Hi, shops with small CNC lathes keep asking us for a slim air-driven spindle, for cross-drilling, light milling and grinding on machines that have no driven tools. Their split holders have a 23 mm bore and grip 25 mm of length, and the spindle has to slide right through the holder to be fitted. Without the tool it can be 210 mm long at most, and that includes the start of the air lines. The front 15 mm has to reach in between the chuck jaws, so keep that under 18 mm thick. It should take shanks up to 6.35 mm, pushed in as far as 45 mm so that long drills can be set short.

The machine gives oiled air at 3 to 5 bar, up to 200 normal litres a minute. It comes through an 8 x 5 mm hose that sheds dirt, and the spent air leaves in an 8 mm tube. At 5 bar I want 6,000 to 8,000 rpm running free and 0.45 N m before it stalls. Count on 100 N of thrust and 30 N sideways at the nose, with coolant all over it. Hoses get caught when the turret moves, so a 50 N sideways tug on either one mustn't break anything.

Setters change tools by hand in the machine. When the drive wears, our service people should be able to renew its parts without disturbing the front bearings. We'd sell about 1,000 a year, and it should cost us no more than 700 euros to make, assembled. How you make it and who supplies what is up to you.

---

**What the lathe leaves me**

The holder fixes the body at 23 mm, ground to +0/-0.01. Everything else that stays on while the body slides through must be smaller, so the nose ring and rear cap are 22.6 mm and the air pipes come off. After a 1.5 mm wall, the drive has a 20 mm bore to live in.

The 30 N at the nose acts 31.9 mm ahead of the middle of the front bearings. With a tail bearing 35 mm behind them, the tail carries 30 x 31.9 / 35 = 27 N and the front pair 57 N.

**Why the motor is geared**

A vane motor stalls without harm and suits oiled air. Driving the tool directly is the simplest layout. In this bore, though, 27 mm of motor gives about 0.137 N m, so 0.45 N m needs 89 mm. Air can then push sideways on the rotor with 0.5 x 13.7 x 89 = 610 N, against 185 N for 27 mm. The rear bearing can't grow to match, as the exhaust passage in the end plate lies only 0.8 mm outside its 9 mm ring.

So I use a short, fast motor and a planetary reducer. At an estimated 28,800 rpm free without a throttle, the speed range allows ratios of 3.6 to 4.8. Behind the throttle, the torque needs at least 4 x 0.45 / 0.48 = 3.75. I take 4:1.

**Motor and gears in a 20 mm bore**

The cylinder's bore is 15.5 mm, offset 0.85 mm from a 13.7 mm rotor. A vane stands out 1.75 mm at most. At 5 bar its force is 0.5 x 27 x 1.75 = 23.6 N at a radius of 7.7 mm, or 182 N mm. Allowing a quarter for poorer positions and friction leaves 137 N mm. Through the gears at 95% that is 0.52 N m.

Air use limits the length from the other side. Five pockets of about 360 mm³, filled at 6 bar absolute and 14,400 rpm, take 155 normal litres a minute plus leaks. Behind the throttle, torque asks for at least 27 x 0.45 / 0.48 = 25.3 mm of cylinder, and air allows about 34 mm, leaks aside. I choose 27 mm.

Sun and planets have 20 teeth and the ring 60, at module 0.3. With 18, 18 and 54 teeth the three planets would stand evenly, but the ring's tips would close to under 16 mm and the carrier's 16 mm bearing could not pass. With 60 teeth the tips stand at 17.5 mm, and the planets sit at 0, 121.5 and 238.5 degrees, where they mesh. At stall each mesh carries 137 / 3 / 3 = 15 N. A planet pin takes twice that, 2 mm from its root: 61 N mm on a 1.495 mm journal, or 186 MPa. The pins are hardened bearing steel.

A loose hexagon sleeve joins the carrier to the shaft. It passes torque but keeps cutting loads off the gears.

**A thin nose that swallows a long shank**

The 45 mm depth takes the shank right through the front bearings. The shaft therefore has a 6.5 mm hole, and the bearings a 10 mm bore.

ER11 collets can be bought anywhere, and their slotted mini nut is 16 mm across, but it needs a special key. With flats for an open spanner and 1.5 mm of wall under them, a nut on its M13 thread comes to 18 mm and uses up all the room between the jaws. A collet of our own, on M11 x 0.75, keeps the same wall in a 16 mm nut. The price is that customers must buy collets from us.

**Bearings and coolant**

Two sealed angular contact bearings sit back to back at the nose and take thrust both ways. The tail bearing floats.

A lip seal on the 12.5 mm shaft would rub at 4.7 m/s and eat torque. Instead a slinger turns in the nose ring's mouth with 0.2 mm round it. What passes is caught in a groove and leaves by six drains. Behind that, a 0.1 mm gap guards the bearings, and a little leakage air from the motor should blow out through it.

**Air from the side, on pipes that unscrew**

Fittings straight out of the back add about 30 mm and make the spindle 213 mm long before the hose begins to bend. So two pipes leave the cap sideways. They splay 9 degrees each way, which puts the fittings 18 mm apart where their corners need 15 mm.

The supply hose ends on a filter that stands 53 mm out of the inlet fitting, so a 50 N tug acts 107.5 mm from the pipe's root. There the section is 4.7 mm with a 3.2 mm bore: 5,375 N mm / 8.0 mm³ = 672 MPa. Soft stainless would bend, so the pipes are 420 hardened to 40 HRC.

The hose pushes over three barbs on this filter, which has a 40 µm bronze element. Its 6 mm stem plugs into the inlet fitting.

The inlet pipe's tip is the throttle. Running free with full pockets, the motor would take 310 normal litres a minute against the 200 on hand. At the speed of sound, each mm² passes 11.9 a minute for each bar absolute. A 1.85 mm hole therefore lets through 11.9 x 2.69 x 6 = 192 at most, whatever the motor does behind it.

At stall only leaks pass. The gap along the rotor is 0.05 x 27 = 1.35 mm², half the throttle's hole, and draws about 91 litres a minute. That leaves about 4.65 of the 5 bar in the motor, and 0.52 x 4.65 / 5 = 0.48 N m.

**A motor that draws out of the back**

Front plate, cylinder and rear plate are clamped metal to metal by the cap, which stands 0.3 mm off the housing so that it bears on them first. With the cap unscrewed, the motor slides out and the front housing stays closed.

**Making a thousand a year**

- Housings, shaft, collet nut and pipes are turned from stainless 420 and hardened. The bearing seats and the body are ground.
- Rotor, cylinder, plates and gears are nitriding steel. Sun and planets are hobbed, and share one tooth form. The ring and coupling have through profiles for a broach.
- Rotor slots are sawn with a 32 mm cutter, and the vanes' roots follow its curve. Vanes are milled from phenolic sheet.
- The cost aim settles the cap. It has two deep, stepped and tapped cross holes and no running fit, so it is aluminium 6061-T6, turned, milled and anodised.
- Bearings, circlips, wave springs, O-rings, spring pins and fittings are standard bought parts.

**Order of assembly**

1. Bond the ring gear into the main housing. Slide in the carrier with its planets from behind, then fit its spring, front bearing, circlip and the thrust washer.
2. Build the motor on its rotor, add the cap, and screw this cartridge home.
3. Build slinger, nose ring, front bearings with their spacers, locknut, tail bearing and circlip on the shaft. Fit it in the front housing.
4. Add the coupling and screw the housings together.
5. Tighten the fittings on their pipes, then the pipes in the cap. Snap the collet into its nut and screw it on.

**Check against the brief**

- *Holder:* met. Every part that passes through is 23 mm or less. Clamp at 21 to 46 mm behind the nose ring's face, between the front and tail bearings.
- *Length 210 mm:* met, 185 mm over the fittings and filter.
- *Nose under 18 mm for 15 mm:* met, 16 mm for 16.9 mm.
- *Shanks:* met for depth, 52 mm. Only the 3 mm collet is drawn so far. In the same form, a 6.35 mm one keeps only 0.4 mm of wall at its back end and 0.07 mm at its face, so its face must be set back; its grip is to be tested.
- *Free speed:* to be tested; 7,200 rpm estimated without the throttle. At that speed each bar absolute in the pockets takes 310 / 6 = 52 normal litres a minute, and the gap along the rotor leaks 11.9 x 1.35 = 16 more. The throttle therefore fills them to only 192 / 68 = 2.8 bar absolute, so the test must show that it still leaves 6,000 rpm running free.
- *Torque 0.45 N m:* 0.48 estimated behind the throttle as a mean over a turn, to be tested; leaks at the rotor's ends take some more, and must be worked out before release, as only 0.03 N m is to spare. Missed from rest in the worst rotor position, at about 0.28. Start the spindle clear of the work. A longer cylinder would need 27 x 0.45 / 0.28 = 43.4 mm, past the 34 mm that the air allows. So the buyer must say before release whether 0.28 N m from rest is enough: a no reopens the choice of motor and ratio.
- *Air:* met; at its upper limit of 1.88 mm the throttle passes 11.9 x 2.78 x 6 = 198 normal litres a minute at 5 bar, leaks included. Full pockets would take 155 plus leaks at half the free speed and 310 running free, so the throttle costs power at speed. The exhaust fitting takes the 8 mm tube.
- *Thrust and side load:* shaft strength met, with 14 MPa of bending at its 9.2 mm relief, or 42 with a notch factor of 3, against a fatigue limit of some 250 MPa even for soft 420. Bearing life is to be tested.
- *Hose tug:* to be tested. By working, the inlet pipe sees 672 MPa against a yield of about 1,000, and its thread in the cap about 1,430 N, or 26 MPa in shear. The exhaust pipe, pulled 52 mm from its root, sees 50 x 52 / 9.9 = 263 MPa. Neither pipe's sum counts the notch at its relief, so the tug must be repeated many times. The test must show that the push-in fitting holds the filter's stem, and that the cap and the housings' seam stay tight when the tug turns them with 5.6 N m.
- *Coolant:* to be tested. The slinger does nothing at standstill, so the test must also flood a stopped spindle. If coolant gets in, the nose needs purge air of its own.
- *Dirt from the hose:* the filter's 40 µm is to be tested against vane wear.
- *Tool changes:* met, but the flats are 3 and 4 mm wide, so each spindle must be packed with a 14 mm spanner 2.5 mm thick and a 12 mm one 3.5 mm thick. Both are still missing from the parts list.
- *Drive service:* met. The motor comes out at the rear. To renew the carrier and its gears the housings must also be unscrewed at their seam, but the front bearings stay clamped. The bonded ring gear needs heat.
- *700 euros:* not costed. Made parts, bought parts and assembly must be priced at 1,000 a year before release. The aluminium cap, shared tooth form and standard bearings serve it.

One more weak spot: the rotor has 0.05 mm at each end only while its wave spring preloads the bearings. It must never run without that spring.

design.py (build123d, millimetres) builds the pieces and their assembly, and ends with product, the parts list, where each made piece names the folder of its shop programs. Its other words: bodies: what moves as one, the first standing still; joins: how the copies of a body hold; joints: a tree, each at 0 in the pose drawn; after: joints that move first; holds_by: the pair that keeps a setting, or hand, or load; loose: taken away before the rest moves; flexible: thin and springy; couples: gears, screws, belts and cables; followers: pushed along until they touch; springs: their two ends; order: each copy with the way it comes from, and how far; show: about six seconds of the product at work; stands: false if it is held, hung or bolted down; mounted: what a wall, door or bench holds; comes_out: pulls right out; prop: only held or worked on; planet: wheels on a carrier; part_of: the larger machine; yearly: how many are made in a year; spec: the ratings, loads, sizes and flows of such a product; tolerances: datums, sizes and fits that matter, by piece. Part 1 of 2:

FILE: design.py
"""Air motor spindle: a five-vane motor, a 4:1 planetary reducer and a collet spindle in a 23 mm body."""
from collections import namedtuple
from math import acos, cos, degrees, radians, sin, sqrt, tan

from build123d import *


# Body. Names that end in _X are stations along the axis, from the body's front face.
AXIS_Z = 63
BODY_D, BODY_L, NOSE_L = 23, 166.6, 16.9
CAP_D, CAP_L = 22.6, 13.5
FRONT_X, SEAM_X, CAP_X = 2.7, 47.5, BODY_L - CAP_L
FLAT_AF, FLAT_W, FLAT_FLANK = 20, 3, 30
FRONT_FLAT_X, MAIN_FLAT_X, CAP_FLAT_X = 36.5, 99.5, CAP_X + 3.5
FRONT_FLAT_TURN = 65
EDGE, FINE_EDGE = 0.2, 0.1
FINE, LEAD_IN, RELIEF_W, RUN_OUT = 0.5, 0.4, 1.2, 1  # pitch, chamfer, relief and run-out of the fine threads
BODY_THREAD, CAP_THREAD, LOCK_THREAD = 20, 21, 10
PILOT_D, PILOT_X, SPIGOT_X = 21, SEAM_X + 3, SEAM_X + 10  # joint of the housings
SLIP, GAP, PRESS = 0.02, 0.03, 0.01
TAKE_UP = 0.3  # nose ring and cap stand off the housings, so that they clamp what is inside

# Bearings: bore, outside, width, the inner ring's outside, and the corner
Bearing = namedtuple("Bearing", "d D w land edge")
NOSE_BRG = Bearing(10, 19, 5, 12.9, EDGE)  # 71800
SHAFT_BRG = Bearing(8, 16, 5, 10.6, EDGE)  # 688
ROTOR_BRG = Bearing(4, 9, 4, 5.6, FINE_EDGE)  # 684
PLANET_BRG = Bearing(1.5, 4, 2, 2.2, 0.05)  # 681X
CLIP_D, CLIP_T, CLIP_GROOVE_W = 7.6, 0.8, 0.9  # DIN 471 for an 8 mm shaft
# Wave springs on the outer rings: bore, outside, fitted height
Wave = namedtuple("Wave", "d D h")
CARRIER_WAVE, ROTOR_WAVE = Wave(13, 15.8, 1.5), Wave(7.2, 8.8, 0.7)

TOOL_D, TOOL_L, TOOL_OUT, TOOL_DEPTH = 3, 60, 9.6, 52
TOOL_BORE = 6.5
GAUGE_D, GAUGE_Z, TAPER, SEAT_ANGLE = 9, 5.2, 6, 30  # the socket's mouth, behind the collet's face
COLLET_L, HEAD_D, SEAT_L, HEAD_L, GROOVE_D, CONE_Z = 14, 8.8, 2, 2.3, 7.8, 4
GRIP_L, BACK_BORE = 8, 5  # the back bore thins the fingers, so that the head snaps into the nut by hand
SLIT_W, SLIT_L = 0.4, 12
NUT_D, NUT_L, NUT_AF, NUT_FLAT_Z, NUT_FLAT_W = 16, 11.7, 14, 4.5, 3  # flats for a 14 mm spanner
NUT_THREAD, NUT_PITCH, NUT_THREAD_Z, NUT_MOUTH_D, NUT_RECESS_D = 11, 0.75, 4.8, 6.8, 9.6
TIP_D, TIP_L = 9.9, 0.3
NUT_TRAVEL = 0.8  # closes a collet by 0.14, and stops short of the shaft's flats
LIP_SNAP, LIP_OFFSET, LIP_W = 0.15, 0.3, 0.6  # the off-centre lip latches the collet's head and draws it out
NECK_D, NECK_AF, NECK_FLAT_X, NECK_FLAT_W = 13.5, 12, -4.3, 4  # flats for a 12 mm spanner
MOUTH_X, NECK_X = GAUGE_Z - NOSE_L, NUT_L - NOSE_L
LIP_D, LIP_Z = HEAD_D - LIP_SNAP, HEAD_L + NUT_PITCH
LIP_BORE = LIP_D - 2 * LIP_OFFSET
SOCKET_L = (GAUGE_D - TOOL_BORE) / 2 / tan(radians(TAPER))

# Spindle
PAIR_X, SPACER_L = 9, 2
SPACER_X = PAIR_X + NOSE_BRG.w
LOCKNUT_X = SPACER_X + SPACER_L + NOSE_BRG.w
LOCKNUT_L, LOCKNUT_AF, LOCK_END_X = 5, 13, 27.5
ABUT_D, SHOULDER_D, CLAMP_D, CLAMP_BORE = 12.5, 16.5, 18.8, 17.2  # faces that bear on the nose bearings
# Nose seal: the slinger throws coolant into a drained groove; the gap to the bearings lies higher, and air blows out of it.
SLINGER_X, SLINGER_D, SLINGER_L, SLINGER_PRESS = 0.2, 16, 3, 0.02
RIM_GAP, MAZE_GAP = 0.2, 0.1  # round the slinger and round the shaft
CATCH_D, CATCH_X, CATCH_END_X = 17.2, 2, 4.8
DRAINS, DRAIN_D, DRAIN_X = 6, 1.2, 3.15  # one is low however the body is clamped; they open behind the ring's flange
KEY_HOLE_D, KEY_HOLE_R, KEY_HOLE_L = 1.5, 9.75, 1.5  # for a pin spanner
TAIL_CLIP_X = SEAM_X + SHAFT_BRG.w
HEX_AF, HEX_PLAY, HEX_D, HEX_L = 6, 0.08, 7, 5
COUPLING_X, COUPLING_L, COUPLING_PLAY = 55, 10, 0.3
TAIL_HEX_X = COUPLING_X - COUPLING_PLAY

# Reducer, packed with grease. The carrier passes through the ring gear with its planets and rear bearing.
MODULE, PRESSURE_ANGLE, BACKLASH = 0.3, 20, 0.02
SUN_TEETH, PLANET_TEETH, PLANETS = 20, 20, 3
RING_TEETH = SUN_TEETH + 2 * PLANET_TEETH
RATIO = 1 + RING_TEETH / SUN_TEETH
ORBIT_R = MODULE * (SUN_TEETH + PLANET_TEETH) / 2
MESH_STEP = 360 / (SUN_TEETH + RING_TEETH)  # a planet meshes only at whole steps, so the three stand nearly evenly
PLANET_ANGLES = [MESH_STEP * round(k * 360 / PLANETS / MESH_STEP) for k in range(PLANETS)]
RING_X, RING_W, RING_TIP_D = 102.5, 4.5, 17.5
SUN_BORE, SUN_W, SUN_L = 3.5, 4.4, 4.8
PLANET_W = 2 * PLANET_BRG.w
PIN_D, PIN_COLLAR_D, PIN_COLLAR_L = 2, 2.5, 0.3  # the collar stops the pin and keeps the planet off the flange
PIN_JOURNAL_D = PLANET_BRG.d - 0.005  # the inner rings slip on
CARRIER_X = COUPLING_X + COUPLING_L + COUPLING_PLAY - HEX_L
RIB_X, RIB_END_X, FLANGE_X, FLANGE_END_X = 74, 92, 97.7, 102.4
PLANET_X = FLANGE_END_X + PIN_COLLAR_L
CARRIER_CLIP_X = RIB_X - CARRIER_WAVE.h - SHAFT_BRG.w
SUN_ROOM_D, SUN_ROOM_L = 7.5, 1  # recess in the carrier
WASHER_T, WASHER_BORE, WASHER_D = 0.5, 9.6, 19.7

# Motor. Angles count from the piece's x axis; the seal line lies at -90.
MOTOR_D, BORE_D, OFFSET, CYLINDER_L = 20, 15.5, 0.85, 27  # 166 N mm at 5 bar before friction
BORE_MOUTH_D, BORE_LEAD_IN = 16.1, 0.5  # leads the vanes in
SEAL_GAP = 0.05  # rotor to bore
FRONT_GAP, REAR_GAP = 0.05, 0.05  # rotor to plates, under preload
ROTOR_DRAW = 0.04  # the wave spring draws the rear bearing's inner ring forward through its play
FRONT_PLATE_L, FRONT_WEB, REAR_PLATE_L = 7, 2.5, 5.5
FRONT_PLATE_X = RING_X + RING_W + WASHER_T
CYLINDER_X = FRONT_PLATE_X + FRONT_PLATE_L
REAR_PLATE_X = CYLINDER_X + CYLINDER_L
CAP_FACE_X = REAR_PLATE_X + REAR_PLATE_L  # the cap clamps the stack metal to metal, and backs the rear bearing
WEB = REAR_PLATE_L - ROTOR_BRG.w
FRONT_BRG_X, REAR_BRG_X = RING_X + SUN_L, REAR_PLATE_X + WEB
REAR_INNER_X, SCREW_WASHER_X = REAR_BRG_X - ROTOR_DRAW, CAP_FACE_X - ROTOR_DRAW
VANE_X = CYLINDER_X + CYLINDER_L / 2
ROTOR_X, ROTOR_D = RING_X, BORE_D - 2 * (OFFSET + SEAL_GAP)
# Leak air gathers round the rotor's collar and is bled to the exhaust; the little that passes the collar purges the nose.
ROTOR_COLLAR_D, GATHER_BORE, GATHER_D = 5.2, 4.4, 5.8
BLEED_W, BLEED_H, BLEED_Y, BLEED_L = 1.5, 0.8, 2.1, 7.4  # the groove runs askew, so that no vane drops into it
VANES, SLOT_W, SLOT_FLOOR_R, SAW_D, SAW_RUN = 5, 1.2, 1.8, 32, 12  # the slots' ends rise to 3.6, where the plates cover them
VANE_ANGLES = [-90 + k * 360 / VANES for k in range(VANES)]
VANE_L, VANE_H, VANE_T, VANE_TIP_R = CYLINDER_L - 0.1, 5, SLOT_W - 0.06, 1  # 1.75 stands out at most
NOTCH_W, NOTCH_H, NOTCH_R = 2.2, 2, 0.5
SPRING_D, SPRING_WIRE, SPRING_COILS, SPRING_FREE = 1.1, 0.1, 16, 5
SPRING_SEAT_D, SPRING_SEAT_R = 1.15, 1.4
SCREW_D, SCREW_PITCH, SCREW_L, SCREW_TAP_L, SCREW_DRILL_L = 2, 0.4, 4, 4, 5.5
SCREW_WASHER_BORE, SCREW_WASHER_D, SCREW_WASHER_T = 2.2, 5, 1  # spans the rear bearing's bore
INLET_ANGLE, EXHAUST_ANGLE, CHANNEL_R, CHANNEL_Z = -150, -30, 8.15, 3  # flats that lead the air
INLET_ZS, INLET_L, EXHAUST_ZS, EXHAUST_FLOOR, PORT_W = (10, 17), 9, (6.5, 13.5, 20.5), 4.8, 2
KIDNEY_START, PORT_R, PORT_ANGLE = -45, 7, 60
GASKET_W, GASKET_T, GASKET_POCKET = 4.6, 1, 0.75  # it lies in a pocket of the cap, over the inlet kidney
DOWEL_D, DOWEL_L, FRONT_DOWEL_L, DOWEL_R, DOWEL_IN, DOWEL_HOLE_D, DOWEL_HOLE_L = 1.5, 12, 8, 8.45, 3, 1.6, 4
RECESS_D, RECESS_L = 7.5, 3.5  # clears the rear bearing's inner ring and the rotor screw
CAP_NOSE_X = CAP_FACE_X + RUN_OUT / 2 + TAKE_UP  # the cap's plain nose passes the end of the housing's thread
CAP_SEAL_X, CAP_GROOVE_D, CAP_SEAL_BORE = CAP_X - 1.8, 19.6, 21.2  # for a 19 x 1 O-ring

# Pipes, hardened to 40 HRC for their thin roots. Their z runs outward from the root's tip.
PIPE_X, SPLAY, PIPE_D = CAP_X + CAP_L / 2, 9, 6.4
PIPE_AF, PIPE_HEX_Z, PIPE_COLLAR_Z, FITTING_Z = 6, 26, 31, 33
PIPE_START, ROOT_L = 2, 8  # from the port's axis to the tip, and on to the shoulder
ROOT_D, SOCKET_D, ROOT_TAP_L, ROOT_DRILL_L = 7.5, 7.6, 9, 11.5
THROTTLE_D, THROTTLE_L = 1.85, 2  # in the inlet pipe's tip; passes 192 normal litres a minute at most at 5 bar
ENTRY_D, ENTRY_Z, ENTRY_ANGLE = 8.4, 2, 30  # lead-in for the O-ring
SEAL_Z, SEAL_W, SEAL_GROOVE_D, SEAL_CORD = 8.7, 1.3, 6, 1
G18_D, G18_PITCH, G18_L = 9.73, 0.907, 7.5  # G1/8
G18_SEAL_BORE, G18_SEAL_D, G18_SEAL_T = 4.2, 7.9, 1  # DIN 7603 ring at its tip
AirLine = namedtuple("AirLine", "side thread bore port kidney tube af hex_l barrel_d length release_l")  # thread and passages
INLET = AirLine(side=-1, thread=5.5, bore=3.2, port=3.2, kidney=2.8, tube=6, af=13, hex_l=12, barrel_d=11.5, length=23.5, release_l=6)
EXHAUST = AirLine(side=1, thread=6, bore=3.8, port=4, kidney=3.4, tube=8, af=14, hex_l=10, barrel_d=13.8, length=22.5, release_l=4.5)
COLLAR_L, FITTING_TURN = 2.5, 8
SLEEVE_L, BEAD_L, TUBE_DEPTH = 4, 1.5, 17  # a bead keeps the release ring in, outside the fitting's own tube seal

# Filter joint. Its z runs from the barb's tip to the stem.
FILTER_X, FILTER_AF, FILTER_L, STEM_D, HOSE_D, HOSE_L = 72, 14, 28, 6, 8, 27
FILTER_D, FILTER_FACE_D, FILTER_CHAMFER = 16.5, 13.5, 0.9
BARB_D, BARB_L, HOSE_BORE, FILTER_BORE, CHAMBER_D = 6.3, 16, 5, 3.5, 8
BARBS, BARB_PITCH, BARB_RAMP, BARB_LAND, NIPPLE_D, NIPPLE_TIP_D = 3, 4.5, 2.3, 0.2, 5.4, 4.8
FILTER_THREAD, STEM_IN, STEM_SEAL_W, ELEMENT_L, ELEMENT_RIM = 10, 12, 1.5, 10, 1.5
ELEMENT_SEAL_W = 0.8  # an O-ring seals the element and presses it on its ledge
FILTER_END = BARB_L + FILTER_L
STEM_Z = FILTER_END - STEM_IN
ELEMENT_Z = STEM_Z - ELEMENT_SEAL_W
STEM_L, STEM_AF, STEM_FLAT_Z, STEM_FLAT_W = STEM_IN + 26, 8, STEM_IN + 4, 4

Step = namedtuple("Step", "d0 d1 z0 z1 edge", defaults=[EDGE])


def steps(origin, *rows, edge=EDGE):
    """A turned contour from rows of (diameter, end), or (diameter, diameter, end) for a cone."""
    ends = [0] + [row[-1] - origin for row in rows]
    return [Step(row[0], row[-2], z0, z1, edge) for row, z0, z1 in zip(rows, ends, ends[1:])]


def taper_d(z):
    """The cone's diameter, z behind the collet's face."""
    return GAUGE_D - 2 * (z - GAUGE_Z) * tan(radians(TAPER))


def seat_z(d):
    """How far behind the collet's face its head is d across."""
    return SEAT_L - (HEAD_D - d) / 2 / tan(radians(SEAT_ANGLE))


def root(d):
    """The relief's diameter at a fine thread."""
    return d - 2 * LEAD_IN


# Collet: head, groove and cone
COLLET_OUT = steps(0, (HEAD_D - 2 * SEAT_L * tan(radians(SEAT_ANGLE)), HEAD_D, SEAT_L), (HEAD_D, HEAD_L),
                   (GROOVE_D, CONE_Z), (taper_d(CONE_Z), taper_d(COLLET_L), COLLET_L), edge=0)
COLLET_IN = steps(0, (TOOL_D, GRIP_L), (TOOL_D, BACK_BORE, GRIP_L + 0.35), (BACK_BORE, COLLET_L))
# Collet nut: nose cone, spanner groove and collar
NUT_OUT = steps(0, (11.4, NUT_D, 4), (NUT_D, NUT_FLAT_Z), (15.2, NUT_FLAT_Z + NUT_FLAT_W), (NUT_D, NUT_L - 0.8),
                (NUT_D, NUT_D - 1.6, NUT_L))
# Its mouth, seat, recess, lip, run-out, thread and room for the neck
NUT_IN = steps(0, (NUT_MOUTH_D, seat_z(NUT_MOUTH_D)), (NUT_MOUTH_D, LIP_BORE, seat_z(LIP_BORE)), (NUT_RECESS_D, LIP_Z),
               (LIP_BORE, LIP_Z + LIP_W), (NUT_THREAD - NUT_PITCH, NUT_THREAD_Z), (NUT_THREAD, NUT_L - NUT_TRAVEL),
               (NECK_D + 0.2, NUT_L), edge=0)
# Shaft: its nose thread, seal land, journals, locknut thread, clip groove, hexagon
SHAFT_OUT = steps(MOUTH_X, (TIP_D, MOUTH_X + TIP_L), (TIP_D, NUT_THREAD, MOUTH_X + TIP_L + 0.5), (NUT_THREAD, NECK_X - RELIEF_W),
                  (TIP_D, NECK_X), (NECK_D, SLINGER_X), (ABUT_D, PAIR_X),
                  (9.6, PAIR_X + RELIEF_W), (NOSE_BRG.d, LOCKNUT_X - RELIEF_W / 2),
                  (root(LOCK_THREAD), LOCKNUT_X + RELIEF_W / 2), (LOCK_THREAD, LOCK_END_X - LEAD_IN),
                  (LOCK_THREAD, root(LOCK_THREAD), LOCK_END_X), (root(LOCK_THREAD), SEAM_X), (CLIP_D, SEAM_X + RELIEF_W),
                  (SHAFT_BRG.d, TAIL_CLIP_X), (CLIP_D, TAIL_CLIP_X + CLIP_GROOVE_W), (SHAFT_BRG.d - GAP, TAIL_HEX_X),
                  (HEX_D, TAIL_HEX_X + HEX_L))
SHAFT_IN = steps(0, (GAUGE_D, TOOL_BORE, SOCKET_L), (TOOL_BORE, TOOL_DEPTH - GAUGE_Z))
# Nose ring: behind its flange
NOSE_RING_OUT = steps(0, (CAP_D - 1.2, CAP_D, 0.6), (CAP_D, FRONT_X - TAKE_UP), (root(BODY_THREAD), FRONT_X + RELIEF_W),
                      (BODY_THREAD, PAIR_X - 1.8), (BODY_THREAD, CLAMP_D, PAIR_X - 1.2), (CLAMP_D, PAIR_X))
# Its mouth, catch groove and gap, and the slinger
NOSE_RING_IN = steps(0, (SLINGER_D + 2 * RIM_GAP, CATCH_X), (CATCH_D, CATCH_END_X), (ABUT_D + 2 * MAZE_GAP, PAIR_X - 0.6),
                     (CLAMP_BORE, PAIR_X), edge=FINE_EDGE)
SLINGER_OUT, SLINGER_IN = steps(0, (SLINGER_D, SLINGER_L)), steps(0, (ABUT_D - SLINGER_PRESS, SLINGER_L))
# Spacers, lapped as a pair to keep the nose bearings' own preload, and the locknut
INNER_SPACER_OUT, INNER_SPACER_IN = steps(0, (ABUT_D, SPACER_L)), steps(0, (NOSE_BRG.d + SLIP, SPACER_L))
OUTER_SPACER_OUT, OUTER_SPACER_IN = steps(0, (NOSE_BRG.D - GAP, SPACER_L)), steps(0, (SHOULDER_D, SPACER_L))
LOCKNUT_OUT, LOCKNUT_IN = steps(0, (ABUT_D, 1), (15, LOCKNUT_L)), steps(0, (LOCK_THREAD, LOCKNUT_L))
# Front housing: behind its barrel
FRONT_OUT = steps(FRONT_X, (BODY_D, SEAM_X), (PILOT_D - SLIP, PILOT_X), (root(BODY_THREAD), PILOT_X + RELIEF_W),
                  (BODY_THREAD, SPIGOT_X - LEAD_IN), (BODY_THREAD, root(BODY_THREAD), SPIGOT_X))
# Its thread for the nose ring and its two bearing seats
FRONT_IN = steps(FRONT_X, (BODY_THREAD, PAIR_X - RUN_OUT), (BODY_THREAD - FINE, PAIR_X), (NOSE_BRG.D, LOCKNUT_X),
                 (SHOULDER_D, SEAM_X - 1), (SHAFT_BRG.D, SPIGOT_X))
# Main housing: its pilot, thread, carrier seats, motor bore
MAIN_OUT = steps(SEAM_X, (BODY_D, CAP_X))
MAIN_IN = steps(SEAM_X, (PILOT_D, PILOT_X + 0.5), (BODY_THREAD, SPIGOT_X + RUN_OUT), (BODY_THREAD - FINE, SPIGOT_X + 2 * RUN_OUT),
                (SHAFT_BRG.D, RIB_X), (14, RIB_END_X), (SHAFT_BRG.D, FLANGE_X), (17.2, RING_X),
                (MOTOR_D, CAP_FACE_X - RUN_OUT / 2), (CAP_THREAD - FINE, CAP_FACE_X + RUN_OUT / 2),
                (CAP_THREAD, CAP_SEAL_X - TAKE_UP), (CAP_SEAL_BORE, CAP_X))
# Reducer: coupling, carrier, planet pin and gear blanks
COUPLING_OUT, COUPLING_IN = steps(0, (10, COUPLING_L)), steps(0, (HEX_AF, COUPLING_L))
CARRIER_OUT = steps(CARRIER_X, (HEX_D, CARRIER_X + HEX_L), (SHAFT_BRG.d, CARRIER_CLIP_X - CLIP_GROOVE_W),
                    (CLIP_D, CARRIER_CLIP_X), (SHAFT_BRG.d, RIB_END_X + SHAFT_BRG.w - RELIEF_W),
                    (CLIP_D, RIB_END_X + SHAFT_BRG.w), (10, FLANGE_X), (16, FLANGE_END_X))
PIN_OUT = steps(FLANGE_X, (PIN_D - EDGE, PIN_D + PRESS, FLANGE_X + LEAD_IN), (PIN_D + PRESS, FLANGE_END_X), (PIN_COLLAR_D, PLANET_X),
                (PIN_JOURNAL_D, PLANET_X + PLANET_W), edge=FINE_EDGE)
PLANET_OUT, PLANET_IN = (steps(0, (d, PLANET_W), edge=FINE_EDGE) for d in (MODULE * (PLANET_TEETH + 2), PLANET_BRG.D - PRESS))
SUN_OUT = steps(0, (MODULE * (SUN_TEETH + 2), SUN_W), (ROTOR_COLLAR_D, SUN_L), edge=FINE_EDGE)
SUN_IN = steps(0, (SUN_BORE, SUN_L), edge=FINE_EDGE)
RING_OUT, RING_IN = steps(0, (MOTOR_D - SLIP, RING_W)), steps(0, (RING_TIP_D, RING_W))
# Motor: end plates and cylinder
FRONT_PLATE_OUT = steps(0, (MOTOR_D - SLIP, FRONT_PLATE_L))
FRONT_PLATE_IN = steps(0, (ROTOR_BRG.D, FRONT_PLATE_L - FRONT_WEB), (ROTOR_COLLAR_D + 2 * GAP, FRONT_PLATE_L), edge=FINE_EDGE)
CYLINDER_OUT = steps(0, (MOTOR_D - SLIP, CYLINDER_L))
CYLINDER_IN = steps(0, (BORE_MOUTH_D, BORE_D, BORE_LEAD_IN), (BORE_D, CYLINDER_L), edge=0)
REAR_PLATE_OUT = steps(0, (MOTOR_D - SLIP, REAR_PLATE_L))
REAR_PLATE_IN = steps(0, (5.6, WEB - 0.4), (RECESS_D, WEB), (ROTOR_BRG.D, REAR_PLATE_L), edge=FINE_EDGE)
# Rotor: lead-in and seat for the sun, journal, collar, undercut, body, collar and journal
ROTOR_OUT = steps(ROTOR_X, (SUN_BORE - EDGE, SUN_BORE + PRESS, ROTOR_X + LEAD_IN), (SUN_BORE + PRESS, FRONT_BRG_X + 0.2),
                  (ROTOR_BRG.d, FRONT_BRG_X + ROTOR_BRG.w), (ROTOR_COLLAR_D, CYLINDER_X - BLEED_H),
                  (GATHER_BORE, CYLINDER_X + FRONT_GAP), (ROTOR_D, REAR_PLATE_X - REAR_GAP),
                  (ROTOR_COLLAR_D, REAR_INNER_X), (ROTOR_BRG.d, SCREW_WASHER_X - 0.2), edge=FINE_EDGE)
# Rear cap: its nose
CAP_OUT = steps(CAP_FACE_X, (root(CAP_THREAD), CAP_NOSE_X), (root(CAP_THREAD), CAP_THREAD, CAP_NOSE_X + LEAD_IN),
                (CAP_THREAD, CAP_SEAL_X), (CAP_GROOVE_D, CAP_SEAL_X + SEAL_W),
                (CAP_SEAL_BORE - 0.1, CAP_X + TAKE_UP), (CAP_D, BODY_L - 0.5), (CAP_D, CAP_D - 1, BODY_L))
# Filter joint: its sharp barbs, chamber
BARB_ROWS = [row for k in range(BARBS) for row in (
    (NIPPLE_D, k * BARB_PITCH), (NIPPLE_D if k else NIPPLE_TIP_D, BARB_D, k * BARB_PITCH + BARB_RAMP),
    (BARB_D, k * BARB_PITCH + BARB_RAMP + BARB_LAND))]
FILTER_OUT = steps(0, *BARB_ROWS[1:], (NIPPLE_D, BARB_L), (FILTER_FACE_D, FILTER_D, BARB_L + FILTER_CHAMFER),
                   (FILTER_D, FILTER_END - FILTER_CHAMFER), (FILTER_D, FILTER_FACE_D, FILTER_END), edge=0)
FILTER_IN = steps(0, (FILTER_BORE, BARB_L + 3.2), (FILTER_BORE, CHAMBER_D, BARB_L + 4), (CHAMBER_D, ELEMENT_Z - ELEMENT_RIM),
                  (FILTER_THREAD - FINE, ELEMENT_Z), (FILTER_THREAD, FILTER_END - STEM_SEAL_W), (10.8, FILTER_END))
STEM_OUT = steps(0, (root(FILTER_THREAD), FILTER_THREAD, LEAD_IN), (FILTER_THREAD, STEM_IN - STEM_SEAL_W),
                 (root(FILTER_THREAD), STEM_IN), (12, STEM_FLAT_Z), (9.5, STEM_FLAT_Z + STEM_FLAT_W),
                 (STEM_D, STEM_L - 6), (5.2, STEM_L - 4), (STEM_D, STEM_L))
STEM_BORE = steps(0, (FILTER_BORE, STEM_L))


def pipe_steps(line):
    """A pipe's outside and bore."""
    land, end = SEAL_Z + SEAL_W, FITTING_Z + G18_L
    throttle = [(THROTTLE_D, THROTTLE_L), (THROTTLE_D, line.bore, THROTTLE_L + 0.25)] if line is INLET else []
    return (steps(0, (root(line.thread), line.thread, LEAD_IN), (line.thread, ROOT_L - RELIEF_W), (root(line.thread), ROOT_L),
                  (ROOT_D, SEAL_Z), (SEAL_GROOVE_D, land), (ROOT_D, land + 0.5), (ROOT_D, PIPE_D, land + 1.8), (PIPE_D, PIPE_HEX_Z),
                  (6.9, PIPE_COLLAR_Z), (8.5, FITTING_Z), (G18_D, end - 0.7), (G18_D, G18_D - 1.4, end)),
            steps(0, *throttle, (line.bore, end)))


def contour(rows, inside=False):
    """The corners (radius, z) of turned steps, with their free edges broken."""
    way, points = (-1 if inside else 1), []
    for before, step, after in zip([None, *rows], rows, [*rows[1:], None]):
        r0, r1 = step.d0 / 2, step.d1 / 2
        drops = (way * (r0 - before.d1 / 2) if before else 1, way * (r1 - after.d0 / 2) if after else 1)
        c0, c1 = (step.edge if r0 == r1 and drop > step.edge + 0.15 else 0 for drop in drops)
        points += [(r0 - way * c0, step.z0), (r0, step.z0 + c0), (r1, step.z1 - c1), (r1 - way * c1, step.z1)]
    return list(dict.fromkeys((round(r, 5), round(z, 5)) for r, z in points))


def half_section(outside, bore=()):
    """The sketch that a turned piece is revolved from."""
    length = outside[-1].z1
    inner = contour(bore, inside=True) if bore else [(0, 0), (0, length)]
    if inner[-1][1] < length - EDGE:
        inner = [*inner[:-2], (bore[-1].d1 / 2, bore[-1].z1), (0, bore[-1].z1 + drill_point(bore[-1].d1)), (0, length)]
    with BuildSketch(Plane.XZ) as sketch:
        with BuildLine():
            Polyline(*contour(outside), *inner[::-1], close=True)
        make_face()
    return sketch.sketch


def drill_point(d):
    """The height of a 140 degree drill point."""
    return d / 2 * tan(radians(20))


def polar(r, angle):
    return r * cos(radians(angle)), r * sin(radians(angle))


def flank(teeth, inner_r, outer_r, thinning, count=3):
    """Points (radius, half angle) up an involute tooth's flank."""
    pitch_r = MODULE * teeth / 2
    base_r = pitch_r * cos(radians(PRESSURE_ANGLE))
    roll = lambda r: degrees(tan(acos(base_r / r)) - acos(base_r / r))
    start = max(inner_r, base_r)
    radii = [start + (outer_r - start) * k / (count - 1) for k in range(count)]
    return [(r, 90 / teeth - degrees(thinning / 2 / pitch_r) + roll(pitch_r) - roll(r)) for r in radii]


def tooth_gaps(teeth, internal=False):
    """The gaps of a spur gear that has a tooth on +x."""
    pitch_r = MODULE * teeth / 2
    if internal:
        side = flank(teeth, pitch_r - MODULE, pitch_r + 1.25 * MODULE, -BACKLASH)
    else:
        side = [(r, 180 / teeth - a) for r, a in flank(teeth, 0, pitch_r + 1.25 * MODULE, BACKLASH)]
    floor_r = pitch_r - 1.25 * MODULE
    with BuildSketch() as gap:
        with BuildLine():
            left = ThreePointArc(*[polar(r, a) for r, a in side])
            right = ThreePointArc(*[polar(r, -a) for r, a in side])
            Polyline(left @ 0, polar(floor_r, side[0][1]), polar(floor_r, -side[0][1]), right @ 0)
            Polyline(left @ 1, right @ 1)
        make_face()
    with BuildSketch() as gaps:
        with PolarLocations(0, teeth, start_angle=180 / teeth):
            add(gap.sketch)
    return gaps.sketch


def outside_flats(across, count, z):
    """What is cut away, from height z, to leave evenly spaced flats."""
    with BuildSketch(Plane.XY.offset(z)) as sketch:
        with PolarLocations(across, count):
            Rectangle(across, 2 * across)
    return sketch.sketch


def spanner_notches(z):
    """The section of the body's two spanner flats, with their sloping flanks."""
    depth = 2
    mouth = FLAT_W / 2 + depth * tan(radians(FLAT_FLANK))
    with BuildSketch(Plane.XZ) as sketch:
        with Locations((0, z)), PolarLocations(FLAT_AF / 2, 2):
            Polygon((0, -FLAT_W / 2), (depth, -mouth), (depth, mouth), (0, FLAT_W / 2), align=None)
    return sketch.sketch


def channels(z):
    """The section of the inlet and exhaust channels along the motor's outside."""
    with BuildSketch(Plane.XY.offset(z)) as sketch:
        with Locations(Rot(Z=INLET_ANGLE), Rot(Z=EXHAUST_ANGLE)), Locations((CHANNEL_R, 0)):
            Rectangle(3, 14, align=(Align.MIN, Align.CENTER))
    return sketch.sketch


def port_at(line):
    """Where a line's port leaves the cap."""
    x, y = polar(PORT_R, PORT_ANGLE)
    return line.side * x, y


def kidney_span(line):
    return (KIDNEY_START, PORT_ANGLE) if line.side > 0 else (180 - PORT_ANGLE, 180 - KIDNEY_START)


def kidney(line, width, z=0):
    """The arc from a line's port to its channel."""
    first, last = kidney_span(line)
    with BuildSketch(Plane.XY.offset(z)) as sketch:
        with BuildLine(mode=Mode.PRIVATE):
            path = CenterArc((0, 0), PORT_R, first, last - first)
        SlotArc(path, width)
    return sketch.sketch


def saw_cut(floor):
    """The outline of a vane slot that runs along y, with its floor at x = floor."""
    with BuildSketch() as sketch:
        with Locations((floor + SAW_D / 2, 0)):
            SlotCenterToCenter(SAW_RUN, SAW_D, rotation=90)
    return sketch.sketch


def pipe_place(line):
    """A pipe's place in the cap."""
    return Pos(*port_at(line), PIPE_X - CAP_FACE_X) * Rot(Z=line.side * SPLAY) * Rot(X=90) * Pos(Z=PIPE_START)


def vane_reach(angle):
    """How far from the axis a vane's tip stands when it touches the bore."""
    across, along = polar(OFFSET, angle)
    return along + sqrt((BORE_D / 2 - VANE_TIP_R) ** 2 - across ** 2) + VANE_TIP_R


def spring_length(angle):
    return vane_reach(angle) - VANE_H + NOTCH_H - SPRING_SEAT_R


# Made pieces

UP = (Align.CENTER, Align.CENTER, Align.MIN)
DOWN = (Align.CENTER, Align.CENTER, Align.MAX)


def turned(outside, bore=()):
    with BuildPart() as piece:
        revolve(half_section(outside, bore), Axis.Z)
    return piece.part


def make_main_housing():
    with BuildPart() as housing:
        revolve(half_section(MAIN_OUT, MAIN_IN), Axis.Z)
        extrude(spanner_notches(MAIN_FLAT_X - SEAM_X), BODY_D / 2, both=True, mode=Mode.SUBTRACT)
    return housing.part


def make_front_housing():
    with BuildPart() as housing:
        revolve(half_section(FRONT_OUT, FRONT_IN), Axis.Z)
        extrude(spanner_notches(FRONT_FLAT_X - FRONT_X), BODY_D / 2, both=True, mode=Mode.SUBTRACT)
    return housing.part


def make_nose_ring():
    with BuildPart() as ring:
        revolve(half_section(NOSE_RING_OUT, NOSE_RING_IN), Axis.Z)
        with PolarLocations(KEY_HOLE_R, 2, start_angle=90):
            Cylinder(KEY_HOLE_D / 2, KEY_HOLE_L, align=UP, mode=Mode.SUBTRACT)
        with Locations((0, 0, DRAIN_X)), PolarLocations(SLINGER_D / 2, DRAINS):
            Cylinder(DRAIN_D / 2, CAP_D, rotation=(0, 90, 0), align=UP, mode=Mode.SUBTRACT)
    return ring.part


def make_spindle_shaft():
    with BuildPart() as shaft:
        revolve(half_section(SHAFT_OUT, SHAFT_IN), Axis.Z)
        extrude(outside_flats(NECK_AF, 2, NECK_FLAT_X - MOUTH_X), NECK_FLAT_W, mode=Mode.SUBTRACT)
        extrude(outside_flats(HEX_AF - HEX_PLAY, 6, TAIL_HEX_X - MOUTH_X), HEX_L, mode=Mode.SUBTRACT)
    return shaft.part


def make_collet():
    with BuildPart() as collet:
        revolve(half_section(COLLET_OUT, COLLET_IN), Axis.Z)
        for z, turn in ((0, 0), (COLLET_L - SLIT_L, 45)):
            with BuildSketch(Plane.XY.offset(z)):
                Rectangle(NUT_D, SLIT_W, rotation=turn)
                Rectangle(NUT_D, SLIT_W, rotation=turn + 90)
            extrude(amount=SLIT_L, mode=Mode.SUBTRACT)
    return collet.part


def make_collet_nut():
    with BuildPart() as nut:
        revolve(half_section(NUT_OUT, NUT_IN), Axis.Z)
        extrude(outside_flats(NUT_AF, 4, NUT_FLAT_Z), NUT_FLAT_W, mode=Mode.SUBTRACT)
        with Locations((LIP_OFFSET, 0, LIP_Z)):
            Cylinder(LIP_D / 2, 2 * LIP_W, mode=Mode.SUBTRACT)
    return nut.part


def make_slinger():
    return turned(SLINGER_OUT, SLINGER_IN)


def make_inner_spacer():
    return turned(INNER_SPACER_OUT, INNER_SPACER_IN)


def make_outer_spacer():
    return turned(OUTER_SPACER_OUT, OUTER_SPACER_IN)


def make_locknut():
    with BuildPart() as nut:
        revolve(half_section(LOCKNUT_OUT, LOCKNUT_IN), Axis.Z)
        extrude(outside_flats(LOCKNUT_AF, 2, LOCKNUT_L / 2), LOCKNUT_L / 2, mode=Mode.SUBTRACT)
    return nut.part


def make_coupling():
    with BuildPart() as coupling:
        revolve(half_section(COUPLING_OUT, COUPLING_IN), Axis.Z)
        with BuildSketch():
            RegularPolygon(HEX_AF / 2, 6, major_radius=False)
        extrude(amount=COUPLING_L, mode=Mode.SUBTRACT)
    return coupling.part


def make_carrier():
    with BuildPart() as carrier:
        revolve(half_section(CARRIER_OUT), Axis.Z)
        extrude(outside_flats(HEX_AF - HEX_PLAY, 6, 0), HEX_L, mode=Mode.SUBTRACT)
        with Locations((0, 0, FLANGE_END_X - CARRIER_X)):
            Cylinder(SUN_ROOM_D / 2, SUN_ROOM_L, align=DOWN, mode=Mode.SUBTRACT)
            with Locations(*[polar(ORBIT_R, angle) for angle in PLANET_ANGLES]):
                Hole(PIN_D / 2)
    return carrier.part


def make_planet_pin():
    return turned(PIN_OUT)


def make_planet():
    with BuildPart() as planet:
        revolve(half_section(PLANET_OUT, PLANET_IN), Axis.Z)
        extrude(tooth_gaps(PLANET_TEETH), PLANET_W, dir=(0, 0, 1), mode=Mode.SUBTRACT)
    return planet.part


def make_sun():
    with BuildPart() as sun:
        revolve(half_section(SUN_OUT, SUN_IN), Axis.Z)
        extrude(tooth_gaps(SUN_TEETH), SUN_W, dir=(0, 0, 1), mode=Mode.SUBTRACT)
    return sun.part


def make_ring_gear():
    with BuildPart() as ring:
        revolve(half_section(RING_OUT, RING_IN), Axis.Z)
        extrude(tooth_gaps(RING_TEETH, internal=True), RING_W, dir=(0, 0, 1), mode=Mode.SUBTRACT)
    return ring.part


def make_ring(bore, outside, height):
    with BuildPart() as ring:
        with BuildSketch():
            Circle(outside / 2)
            Circle(bore / 2, mode=Mode.SUBTRACT)
        extrude(amount=height)
    return ring.part


def make_thrust_washer():
    return make_ring(WASHER_BORE, WASHER_D, WASHER_T)


def make_front_plate():
    with BuildPart() as plate:
        revolve(half_section(FRONT_PLATE_OUT, FRONT_PLATE_IN), Axis.Z)
        with BuildSketch(Plane.XY.offset(FRONT_PLATE_L)):
            Circle(GATHER_D / 2)
            with Locations((BLEED_L / 2, BLEED_Y)):
                SlotCenterToCenter(BLEED_L, BLEED_W)
        extrude(amount=-BLEED_H, mode=Mode.SUBTRACT)
        with Locations((0, -DOWEL_R)):
            Hole(DOWEL_D / 2)
    return plate.part


def make_cylinder():
    with BuildPart() as cylinder:
        revolve(half_section(CYLINDER_OUT), Axis.Z)
        with Locations((0, OFFSET)):
            add(turned(CYLINDER_IN), mode=Mode.SUBTRACT)
        extrude(channels(CHANNEL_Z), CYLINDER_L, mode=Mode.SUBTRACT)
        with BuildSketch(Plane.YZ.rotated((0, 0, INLET_ANGLE))):
            with Locations(*[(0, z) for z in INLET_ZS]):
                SlotOverall(INLET_L, PORT_W)
        extrude(amount=CHANNEL_R, mode=Mode.SUBTRACT)
        with Locations(*[(EXHAUST_FLOOR, 0, z) for z in EXHAUST_ZS]):
            Box(MOTOR_D, MOTOR_D, PORT_W, align=(Align.MIN, Align.CENTER, Align.CENTER), mode=Mode.SUBTRACT)
        with Locations((0, -DOWEL_R, 0), (0, -DOWEL_R, CYLINDER_L)):
            Cylinder(DOWEL_HOLE_D / 2, 2 * DOWEL_HOLE_L, mode=Mode.SUBTRACT)
    return cylinder.part


def make_rear_plate():
    with BuildPart() as plate:
        revolve(half_section(REAR_PLATE_OUT, REAR_PLATE_IN), Axis.Z)
        extrude(channels(0), REAR_PLATE_L - WEB, mode=Mode.SUBTRACT)
        for line in (INLET, EXHAUST):
            extrude(kidney(line, line.kidney, WEB), ROTOR_BRG.w, dir=(0, 0, 1), mode=Mode.SUBTRACT)
        with Locations((0, -DOWEL_R)):
            Hole(DOWEL_D / 2)
    return plate.part


def make_rotor():
    with BuildPart() as rotor:
        revolve(half_section(ROTOR_OUT), Axis.Z)
        slot = extrude(Plane.XZ * saw_cut(SLOT_FLOOR_R), SLOT_W / 2, both=True, mode=Mode.PRIVATE)
        with Locations(*[Pos(Z=VANE_X - ROTOR_X) * Rot(Z=angle) for angle in VANE_ANGLES]):
            add(slot, mode=Mode.SUBTRACT)
            with Locations((SPRING_SEAT_R, 0)):
                Cylinder(SPRING_SEAT_D / 2, ROTOR_D, rotation=(0, 90, 0), align=UP, mode=Mode.SUBTRACT)
        with Locations((0, 0, ROTOR_OUT[-1].z1)):
            Hole(SCREW_D / 2, SCREW_TAP_L)
            Hole((SCREW_D - SCREW_PITCH) / 2, SCREW_DRILL_L)
    return rotor.part


def make_rotor_washer():
    return make_ring(SCREW_WASHER_BORE, SCREW_WASHER_D, SCREW_WASHER_T)


def make_vane():
    """The tip lies on the y axis and the root toward -x."""
    with BuildPart() as vane:
        with BuildSketch(Plane.XZ):
            with Locations((-VANE_TIP_R, 0)):
                Circle(VANE_TIP_R)
                Rectangle(VANE_H, VANE_T, align=(Align.MAX, Align.CENTER))
            Rectangle(3 * VANE_H, VANE_T, mode=Mode.INTERSECT)
        extrude(amount=VANE_L / 2, both=True)
        with BuildSketch():
            add(saw_cut(-VANE_H))
            with Locations((-VANE_H, 0)):
                RectangleRounded(2 * NOTCH_H, NOTCH_W, NOTCH_R, mode=Mode.SUBTRACT)
        extrude(amount=VANE_T, both=True, mode=Mode.INTERSECT)
    return vane.part


def make_vane_spring(angle):
    """All five are alike; each is drawn as far as its vane presses it."""
    return make_ring(SPRING_D - 2 * SPRING_WIRE, SPRING_D, spring_length(angle))


def make_gasket():
    with BuildPart() as gasket:
        extrude(kidney(INLET, GASKET_W), GASKET_T, dir=(0, 0, 1))
        with Locations(port_at(INLET)):
            Hole(INLET.port / 2)
    return gasket.part


def pipe_socket(line):
    """The hole that takes a pipe, from its bottom outward: core, thread, seal bore and lead-in."""
    lead_in = (ENTRY_D - SOCKET_D) / 2 / tan(radians(ENTRY_ANGLE))
    rows = steps(-ROOT_DRILL_L, (line.thread - FINE, -ROOT_TAP_L), (line.thread, 0), (SOCKET_D, ENTRY_Z),
                 (SOCKET_D, ENTRY_D, ENTRY_Z + lead_in), (ENTRY_D, CAP_D))
    return turned([step._replace(edge=0) for step in rows])


def make_rear_cap():
    with BuildPart() as cap:
        revolve(half_section(CAP_OUT), Axis.Z)
        extrude(spanner_notches(CAP_FLAT_X - CAP_FACE_X), CAP_D / 2, both=True, mode=Mode.SUBTRACT)
        Cylinder(RECESS_D / 2, RECESS_L, align=UP, mode=Mode.SUBTRACT)
        extrude(kidney(INLET, GASKET_W), GASKET_POCKET, dir=(0, 0, 1), mode=Mode.SUBTRACT)
        with Locations((0, -DOWEL_R)):
            Cylinder(DOWEL_HOLE_D / 2, DOWEL_HOLE_L, align=UP, mode=Mode.SUBTRACT)
        for line in (INLET, EXHAUST):
            with Locations(port_at(line)):
                Cylinder(line.port / 2, PIPE_X - CAP_FACE_X, align=UP, mode=Mode.SUBTRACT)
            with Locations(pipe_place(line) * Pos(Z=ROOT_L - ROOT_DRILL_L)):
                add(pipe_socket(line), mode=Mode.SUBTRACT)
    return cap.part


def make_pipe(line):
    with BuildPart() as pipe:
        revolve(half_section(*pipe_steps(line)), Axis.Z)
        extrude(outside_flats(PIPE_AF, 6, PIPE_HEX_Z), PIPE_COLLAR_Z - PIPE_HEX_Z, mode=Mode.SUBTRACT)
    return pipe.part


def make_filter_body():
    with BuildPart() as body:
        revolve(half_section(FILTER_OUT, FILTER_IN), Axis.Z)
        with BuildSketch():
            RegularPolygon(FILTER_AF / 2, 6, major_radius=False)
        extrude(amount=FILTER_END, mode=Mode.INTERSECT)
    return body.part


def make_filter_stem():
    with BuildPart() as stem:
        revolve(half_section(STEM_OUT, STEM_BORE), Axis.Z)
        extrude(outside_flats(STEM_AF, 2, STEM_FLAT_Z), STEM_FLAT_W, mode=Mode.SUBTRACT)
    return stem.part


# Bought parts

def make_bearing(size):
    """The inner and the outer ring."""
    return [turned(steps(0, (outside, size.w), edge=size.edge), steps(0, (bore, size.w), edge=size.edge))
            for bore, outside in ((size.d, size.land), (size.land + 0.4, size.D))]


def make_circlip():
    with BuildPart() as clip:
        add(make_ring(CLIP_D, 10.4, CLIP_T))
        with Locations((CLIP_D / 2, 0)):
            Box(4, 1, 2 * CLIP_T, mode=Mode.SUBTRACT)
    return clip.part


def make_screw():
    with BuildPart() as screw:
        Cylinder(SCREW_D / 2, SCREW_L, align=DOWN)
        Cylinder(1.9, 2, align=UP)
        with BuildSketch(Plane.XY.offset(2)):
            RegularPolygon(0.75, 6, major_radius=False)
        extrude(amount=-1.1, mode=Mode.SUBTRACT)
    return screw.part


def make_o_ring(bore, cord):
    with BuildPart() as ring:
        Torus((bore + cord) / 2, cord / 2)
    return ring.part


def make_fitting(line):
    corners = line.af / cos(radians(30)) - 0.6
    outside = steps(0, (line.af - 0.4, corners, 0.8), (corners, line.hex_l - 0.4), (corners, line.af - 0.1, line.hex_l),
                    (line.barrel_d, line.length))
    bore = steps(0, (G18_D, G18_L + G18_SEAL_T), (G18_SEAL_BORE, line.length + line.release_l - TUBE_DEPTH),
                 (line.tube, line.length - SLEEVE_L), (line.tube + 3.6, line.length - SLEEVE_L + BEAD_L), (line.tube + 3, line.length))
    with BuildPart() as fitting:
        revolve(half_section(outside, bore), Axis.Z)
        extrude(outside_flats(line.af, 6, 0), line.hex_l, mode=Mode.SUBTRACT)
    return fitting.part


def make_release_ring(line):
    return turned(steps(-SLEEVE_L, (line.tube + 3.6, BEAD_L - SLEEVE_L), (line.tube + 3, 0), (line.barrel_d, COLLAR_L),
                        (line.tube + 1, line.release_l - 1.2), (line.barrel_d - 0.5, line.release_l)),
                  steps(-SLEEVE_L, (line.tube, line.release_l)))


def make_filter_element():
    return turned(steps(0, (9.2, ELEMENT_RIM), (6.5, ELEMENT_L)), steps(0, (4, ELEMENT_L - 2)))


def make_tool_blank():
    return turned(steps(0, (TOOL_D, TOOL_L)))


# Places

def at(x, turn=0):
    """A place on the spindle's axis; the piece's z points to the rear."""
    return Plane.YZ.location * Pos(0, AXIS_Z, x) * Rot(Z=turn)


def on_pipe(line, z, turn=0):
    return at(CAP_FACE_X) * pipe_place(line) * Pos(Z=z) * Rot(Z=turn)


def on_filter(z):
    return Plane.YZ.location * Pos(0, FILTER_AF / 2, FILTER_X + z)


def in_slot(angle, r):
    return at(VANE_X, angle) * Pos(X=r)


def on_orbit(x):
    """The planets' places, each turned into mesh."""
    return [at(x, angle) * Pos(X=ORBIT_R) * Rot(Z=(180 - angle * RING_TEETH) / PLANET_TEETH) for angle in PLANET_ANGLES]


def spring_at(angle):
    return in_slot(angle, SPRING_SEAT_R) * Rot(Y=90) * make_vane_spring(angle)


if __name__ == "__main__":
    nose_inner, nose_outer = make_bearing(NOSE_BRG)
    shaft_inner, shaft_outer = make_bearing(SHAFT_BRG)
    rotor_inner, rotor_outer = make_bearing(ROTOR_BRG)
    planet_inner, planet_outer = make_bearing(PLANET_BRG)
    planet_seats = on_orbit(PLANET_X) + on_orbit(PLANET_X + PLANET_BRG.w)
    nose_xs, shaft_xs = (PAIR_X, SPACER_X + SPACER_L), (SEAM_X, CARRIER_CLIP_X, RIB_END_X)
    washer = make_ring(G18_SEAL_BORE, G18_SEAL_D, G18_SEAL_T)
    planet, vane, circlip = make_planet(), make_vane(), make_circlip()
    assembly = Compound(children=[
        at(SEAM_X) * make_main_housing(),  # Main housing-1
        at(FRONT_X, FRONT_FLAT_TURN) * make_front_housing(),  # Front housing-1
        at(0) * make_nose_ring(),  # Nose ring-1
        at(MOUTH_X) * make_spindle_shaft(),  # Spindle shaft-1
        at(-NOSE_L) * make_collet(),  # Collet-1
        at(-NOSE_L) * make_collet_nut(),  # Collet nut-1
        at(-NOSE_L - TOOL_OUT) * make_tool_blank(),  # Tool blank-1
        at(SLINGER_X) * make_slinger(),  # Slinger-1
        *[at(x) * nose_inner for x in nose_xs],  # Nose bearing inner
        *[at(x) * nose_outer for x in nose_xs],  # Nose bearing outer
        at(SPACER_X) * make_inner_spacer(),  # Inner spacer-1
        at(SPACER_X) * make_outer_spacer(),  # Outer spacer-1
        at(LOCKNUT_X) * make_locknut(),  # Locknut-1
        *[at(x) * shaft_inner for x in shaft_xs],  # Shaft bearing inner
        *[at(x) * shaft_outer for x in shaft_xs],  # Shaft bearing outer
        *[at(x) * circlip for x in (TAIL_CLIP_X, CARRIER_CLIP_X - CLIP_T)],  # Circlip
        at(COUPLING_X, 30) * make_coupling(),  # Coupling-1
        at(CARRIER_X) * make_carrier(),  # Carrier-1
        at(RIB_X - CARRIER_WAVE.h) * make_ring(*CARRIER_WAVE),  # Carrier wave spring-1
        *[place * make_planet_pin() for place in on_orbit(FLANGE_X)],  # Planet pin
        *[place * planet for place in on_orbit(PLANET_X)],  # Planet
        *[place * planet_inner for place in planet_seats],  # Planet bearing inner
        *[place * planet_outer for place in planet_seats],  # Planet bearing outer
        at(RING_X) * make_sun(),  # Sun-1
        at(RING_X) * make_ring_gear(),  # Ring gear-1
        at(RING_X + RING_W) * make_thrust_washer(),  # Thrust washer-1
        at(FRONT_PLATE_X) * make_front_plate(),  # Front plate-1
        at(FRONT_BRG_X + ROTOR_BRG.w) * make_ring(*ROTOR_WAVE),  # Rotor wave spring-1
        at(FRONT_BRG_X) * rotor_inner,  # Front rotor bearing inner-1
        at(FRONT_BRG_X) * rotor_outer,  # Front rotor bearing outer-1
        at(CYLINDER_X) * make_cylinder(),  # Cylinder-1
        at(ROTOR_X) * make_rotor(),  # Rotor-1
        *[in_slot(angle, vane_reach(angle)) * Rot(X=90) * vane for angle in VANE_ANGLES],  # Vane
        spring_at(VANE_ANGLES[0]),  # Vane spring bottom-1
        *[spring_at(VANE_ANGLES[k]) for k in (1, 4)],  # Vane spring side
        *[spring_at(VANE_ANGLES[k]) for k in (2, 3)],  # Vane spring top
        at(REAR_PLATE_X) * make_rear_plate(),  # Rear plate-1
        at(REAR_INNER_X) * rotor_inner,  # Rear rotor bearing inner-1
        at(REAR_BRG_X) * rotor_outer,  # Rear rotor bearing outer-1
        at(SCREW_WASHER_X) * make_rotor_washer(),  # Rotor washer-1
        at(SCREW_WASHER_X + SCREW_WASHER_T) * make_screw(),  # Rotor screw-1
        at(REAR_PLATE_X - DOWEL_IN) * Pos(Y=-DOWEL_R) * make_ring(0.9, DOWEL_D, DOWEL_L),  # Alignment pin-1

        at(CYLINDER_X + DOWEL_IN - FRONT_DOWEL_L) * Pos(Y=-DOWEL_R) * make_ring(0.9, DOWEL_D, FRONT_DOWEL_L),  # Front plate pin-1
        at(CAP_FACE_X + GASKET_POCKET - GASKET_T) * make_gasket(),  # Gasket-1
        at(CAP_SEAL_X + SEAL_W / 2) * make_o_ring(19, SEAL_CORD),  # Cap O-ring-1
        at(CAP_FACE_X) * make_rear_cap(),  # Rear cap-1
        on_pipe(INLET, 0) * make_pipe(INLET),  # Inlet pipe-1
        on_pipe(EXHAUST, 0) * make_pipe(EXHAUST),  # Exhaust pipe-1
        *[on_pipe(line, SEAL_Z + SEAL_W / 2) * make_o_ring(SEAL_GROOVE_D, SEAL_CORD) for line in (INLET, EXHAUST)],  # Pipe O-ring
        *[on_pipe(line, FITTING_Z + G18_L) * washer for line in (INLET, EXHAUST)],  # Sealing washer
        on_pipe(INLET, FITTING_Z, FITTING_TURN) * make_fitting(INLET),  # Inlet fitting-1
        on_pipe(INLET, FITTING_Z + INLET.length - SLEEVE_L) * make_release_ring(INLET),  # Inlet release ring-1
        on_pipe(EXHAUST, FITTING_Z) * make_fitting(EXHAUST),  # Exhaust fitting-1
        on_pipe(EXHAUST, FITTING_Z + EXHAUST.length - SLEEVE_L) * make_release_ring(EXHAUST),  # Exhaust release ring-1
        on_filter(0) * make_filter_body(),  # Filter body-1
        on_filter(STEM_Z) * make_filter_stem(),  # Filter stem-1
        on_filter(ELEMENT_Z) * Rot(X=180) * make_filter_element(),  # Filter element-1
        on_filter(STEM_Z - ELEMENT_SEAL_W / 2) * make_o_ring(7, 1),  # Element O-ring-1
        on_filter(FILTER_END - STEM_SEAL_W / 2) * make_o_ring(9, 1),  # Filter O-ring-1
        on_filter(BARB_L - 1 - HOSE_L) * make_ring(HOSE_BORE, HOSE_D, HOSE_L),  # Hose-1
    ])


# Product

def point(place):
    return list(place.position)


def way(place, local=(0, 0, 1)):
    return list((place * Pos(*local)).position - place.position)


def in_chamber(angle):
    return point(in_slot(angle, (ROTOR_D / 2 + vane_reach(angle)) / 2))


def thread(male, d, z0, z1, pitch=FINE, place=Pos()):
    return {"male": male, "d": d, "pitch": pitch, "from": point(place * Pos(Z=z0)), "to": point(place * Pos(Z=z1))}


def thread_on(rows, male, d, pitch=FINE):
    step = [s for s in rows if s.d0 == s.d1 == d][0]
    return thread(male, d, step.z0, step.z1, pitch)


def fits(rows, size, *diameters, ra=0.4):
    return [{"at": [0, 0, (s.z0 + s.z1) / 2], "d": s.d0, "size": size, "ra": ra} for s in rows if s.d0 == s.d1 and s.d0 in diameters]


def levels(band, *points):
    """Faces through points (radius, z) that keep their place along the axis."""
    return [{"at": [0, r, z], "place": band} for r, z in points]


def flanks(band, half_width, *centres):
    """Both faces of a slot or tongue that lies across y at each centre."""
    return [{"at": point(centre * Pos(Y=side * half_width)), "place": band} for centre in centres for side in (-1, 1)]


def made(folder, material, finish, *threads):
    return {"folder": folder, "material": material, "finish": finish, **({"threads": list(threads)} if threads else {})}


def bearing(name, bought):
    return {f"{name} {ring}": {"bought": bought, "finish": "steel", "material": "bearing steel 100Cr6"} for ring in ("inner", "outer")}


def wave_spring(size, free, newtons):
    return {"bought": f"wave spring washer {size.d} x {size.D}, free height {free}, {newtons} N at {size.h}",
            "finish": "stainless steel", "material": "stainless spring steel 301"}


def rings(name, k=1):
    return [f"{name} inner-{k}", f"{name} outer-{k}"]


def put(copies, side, travel):
    return {"put": [copies] if isinstance(copies, str) else copies, "from": side, "travel": travel}
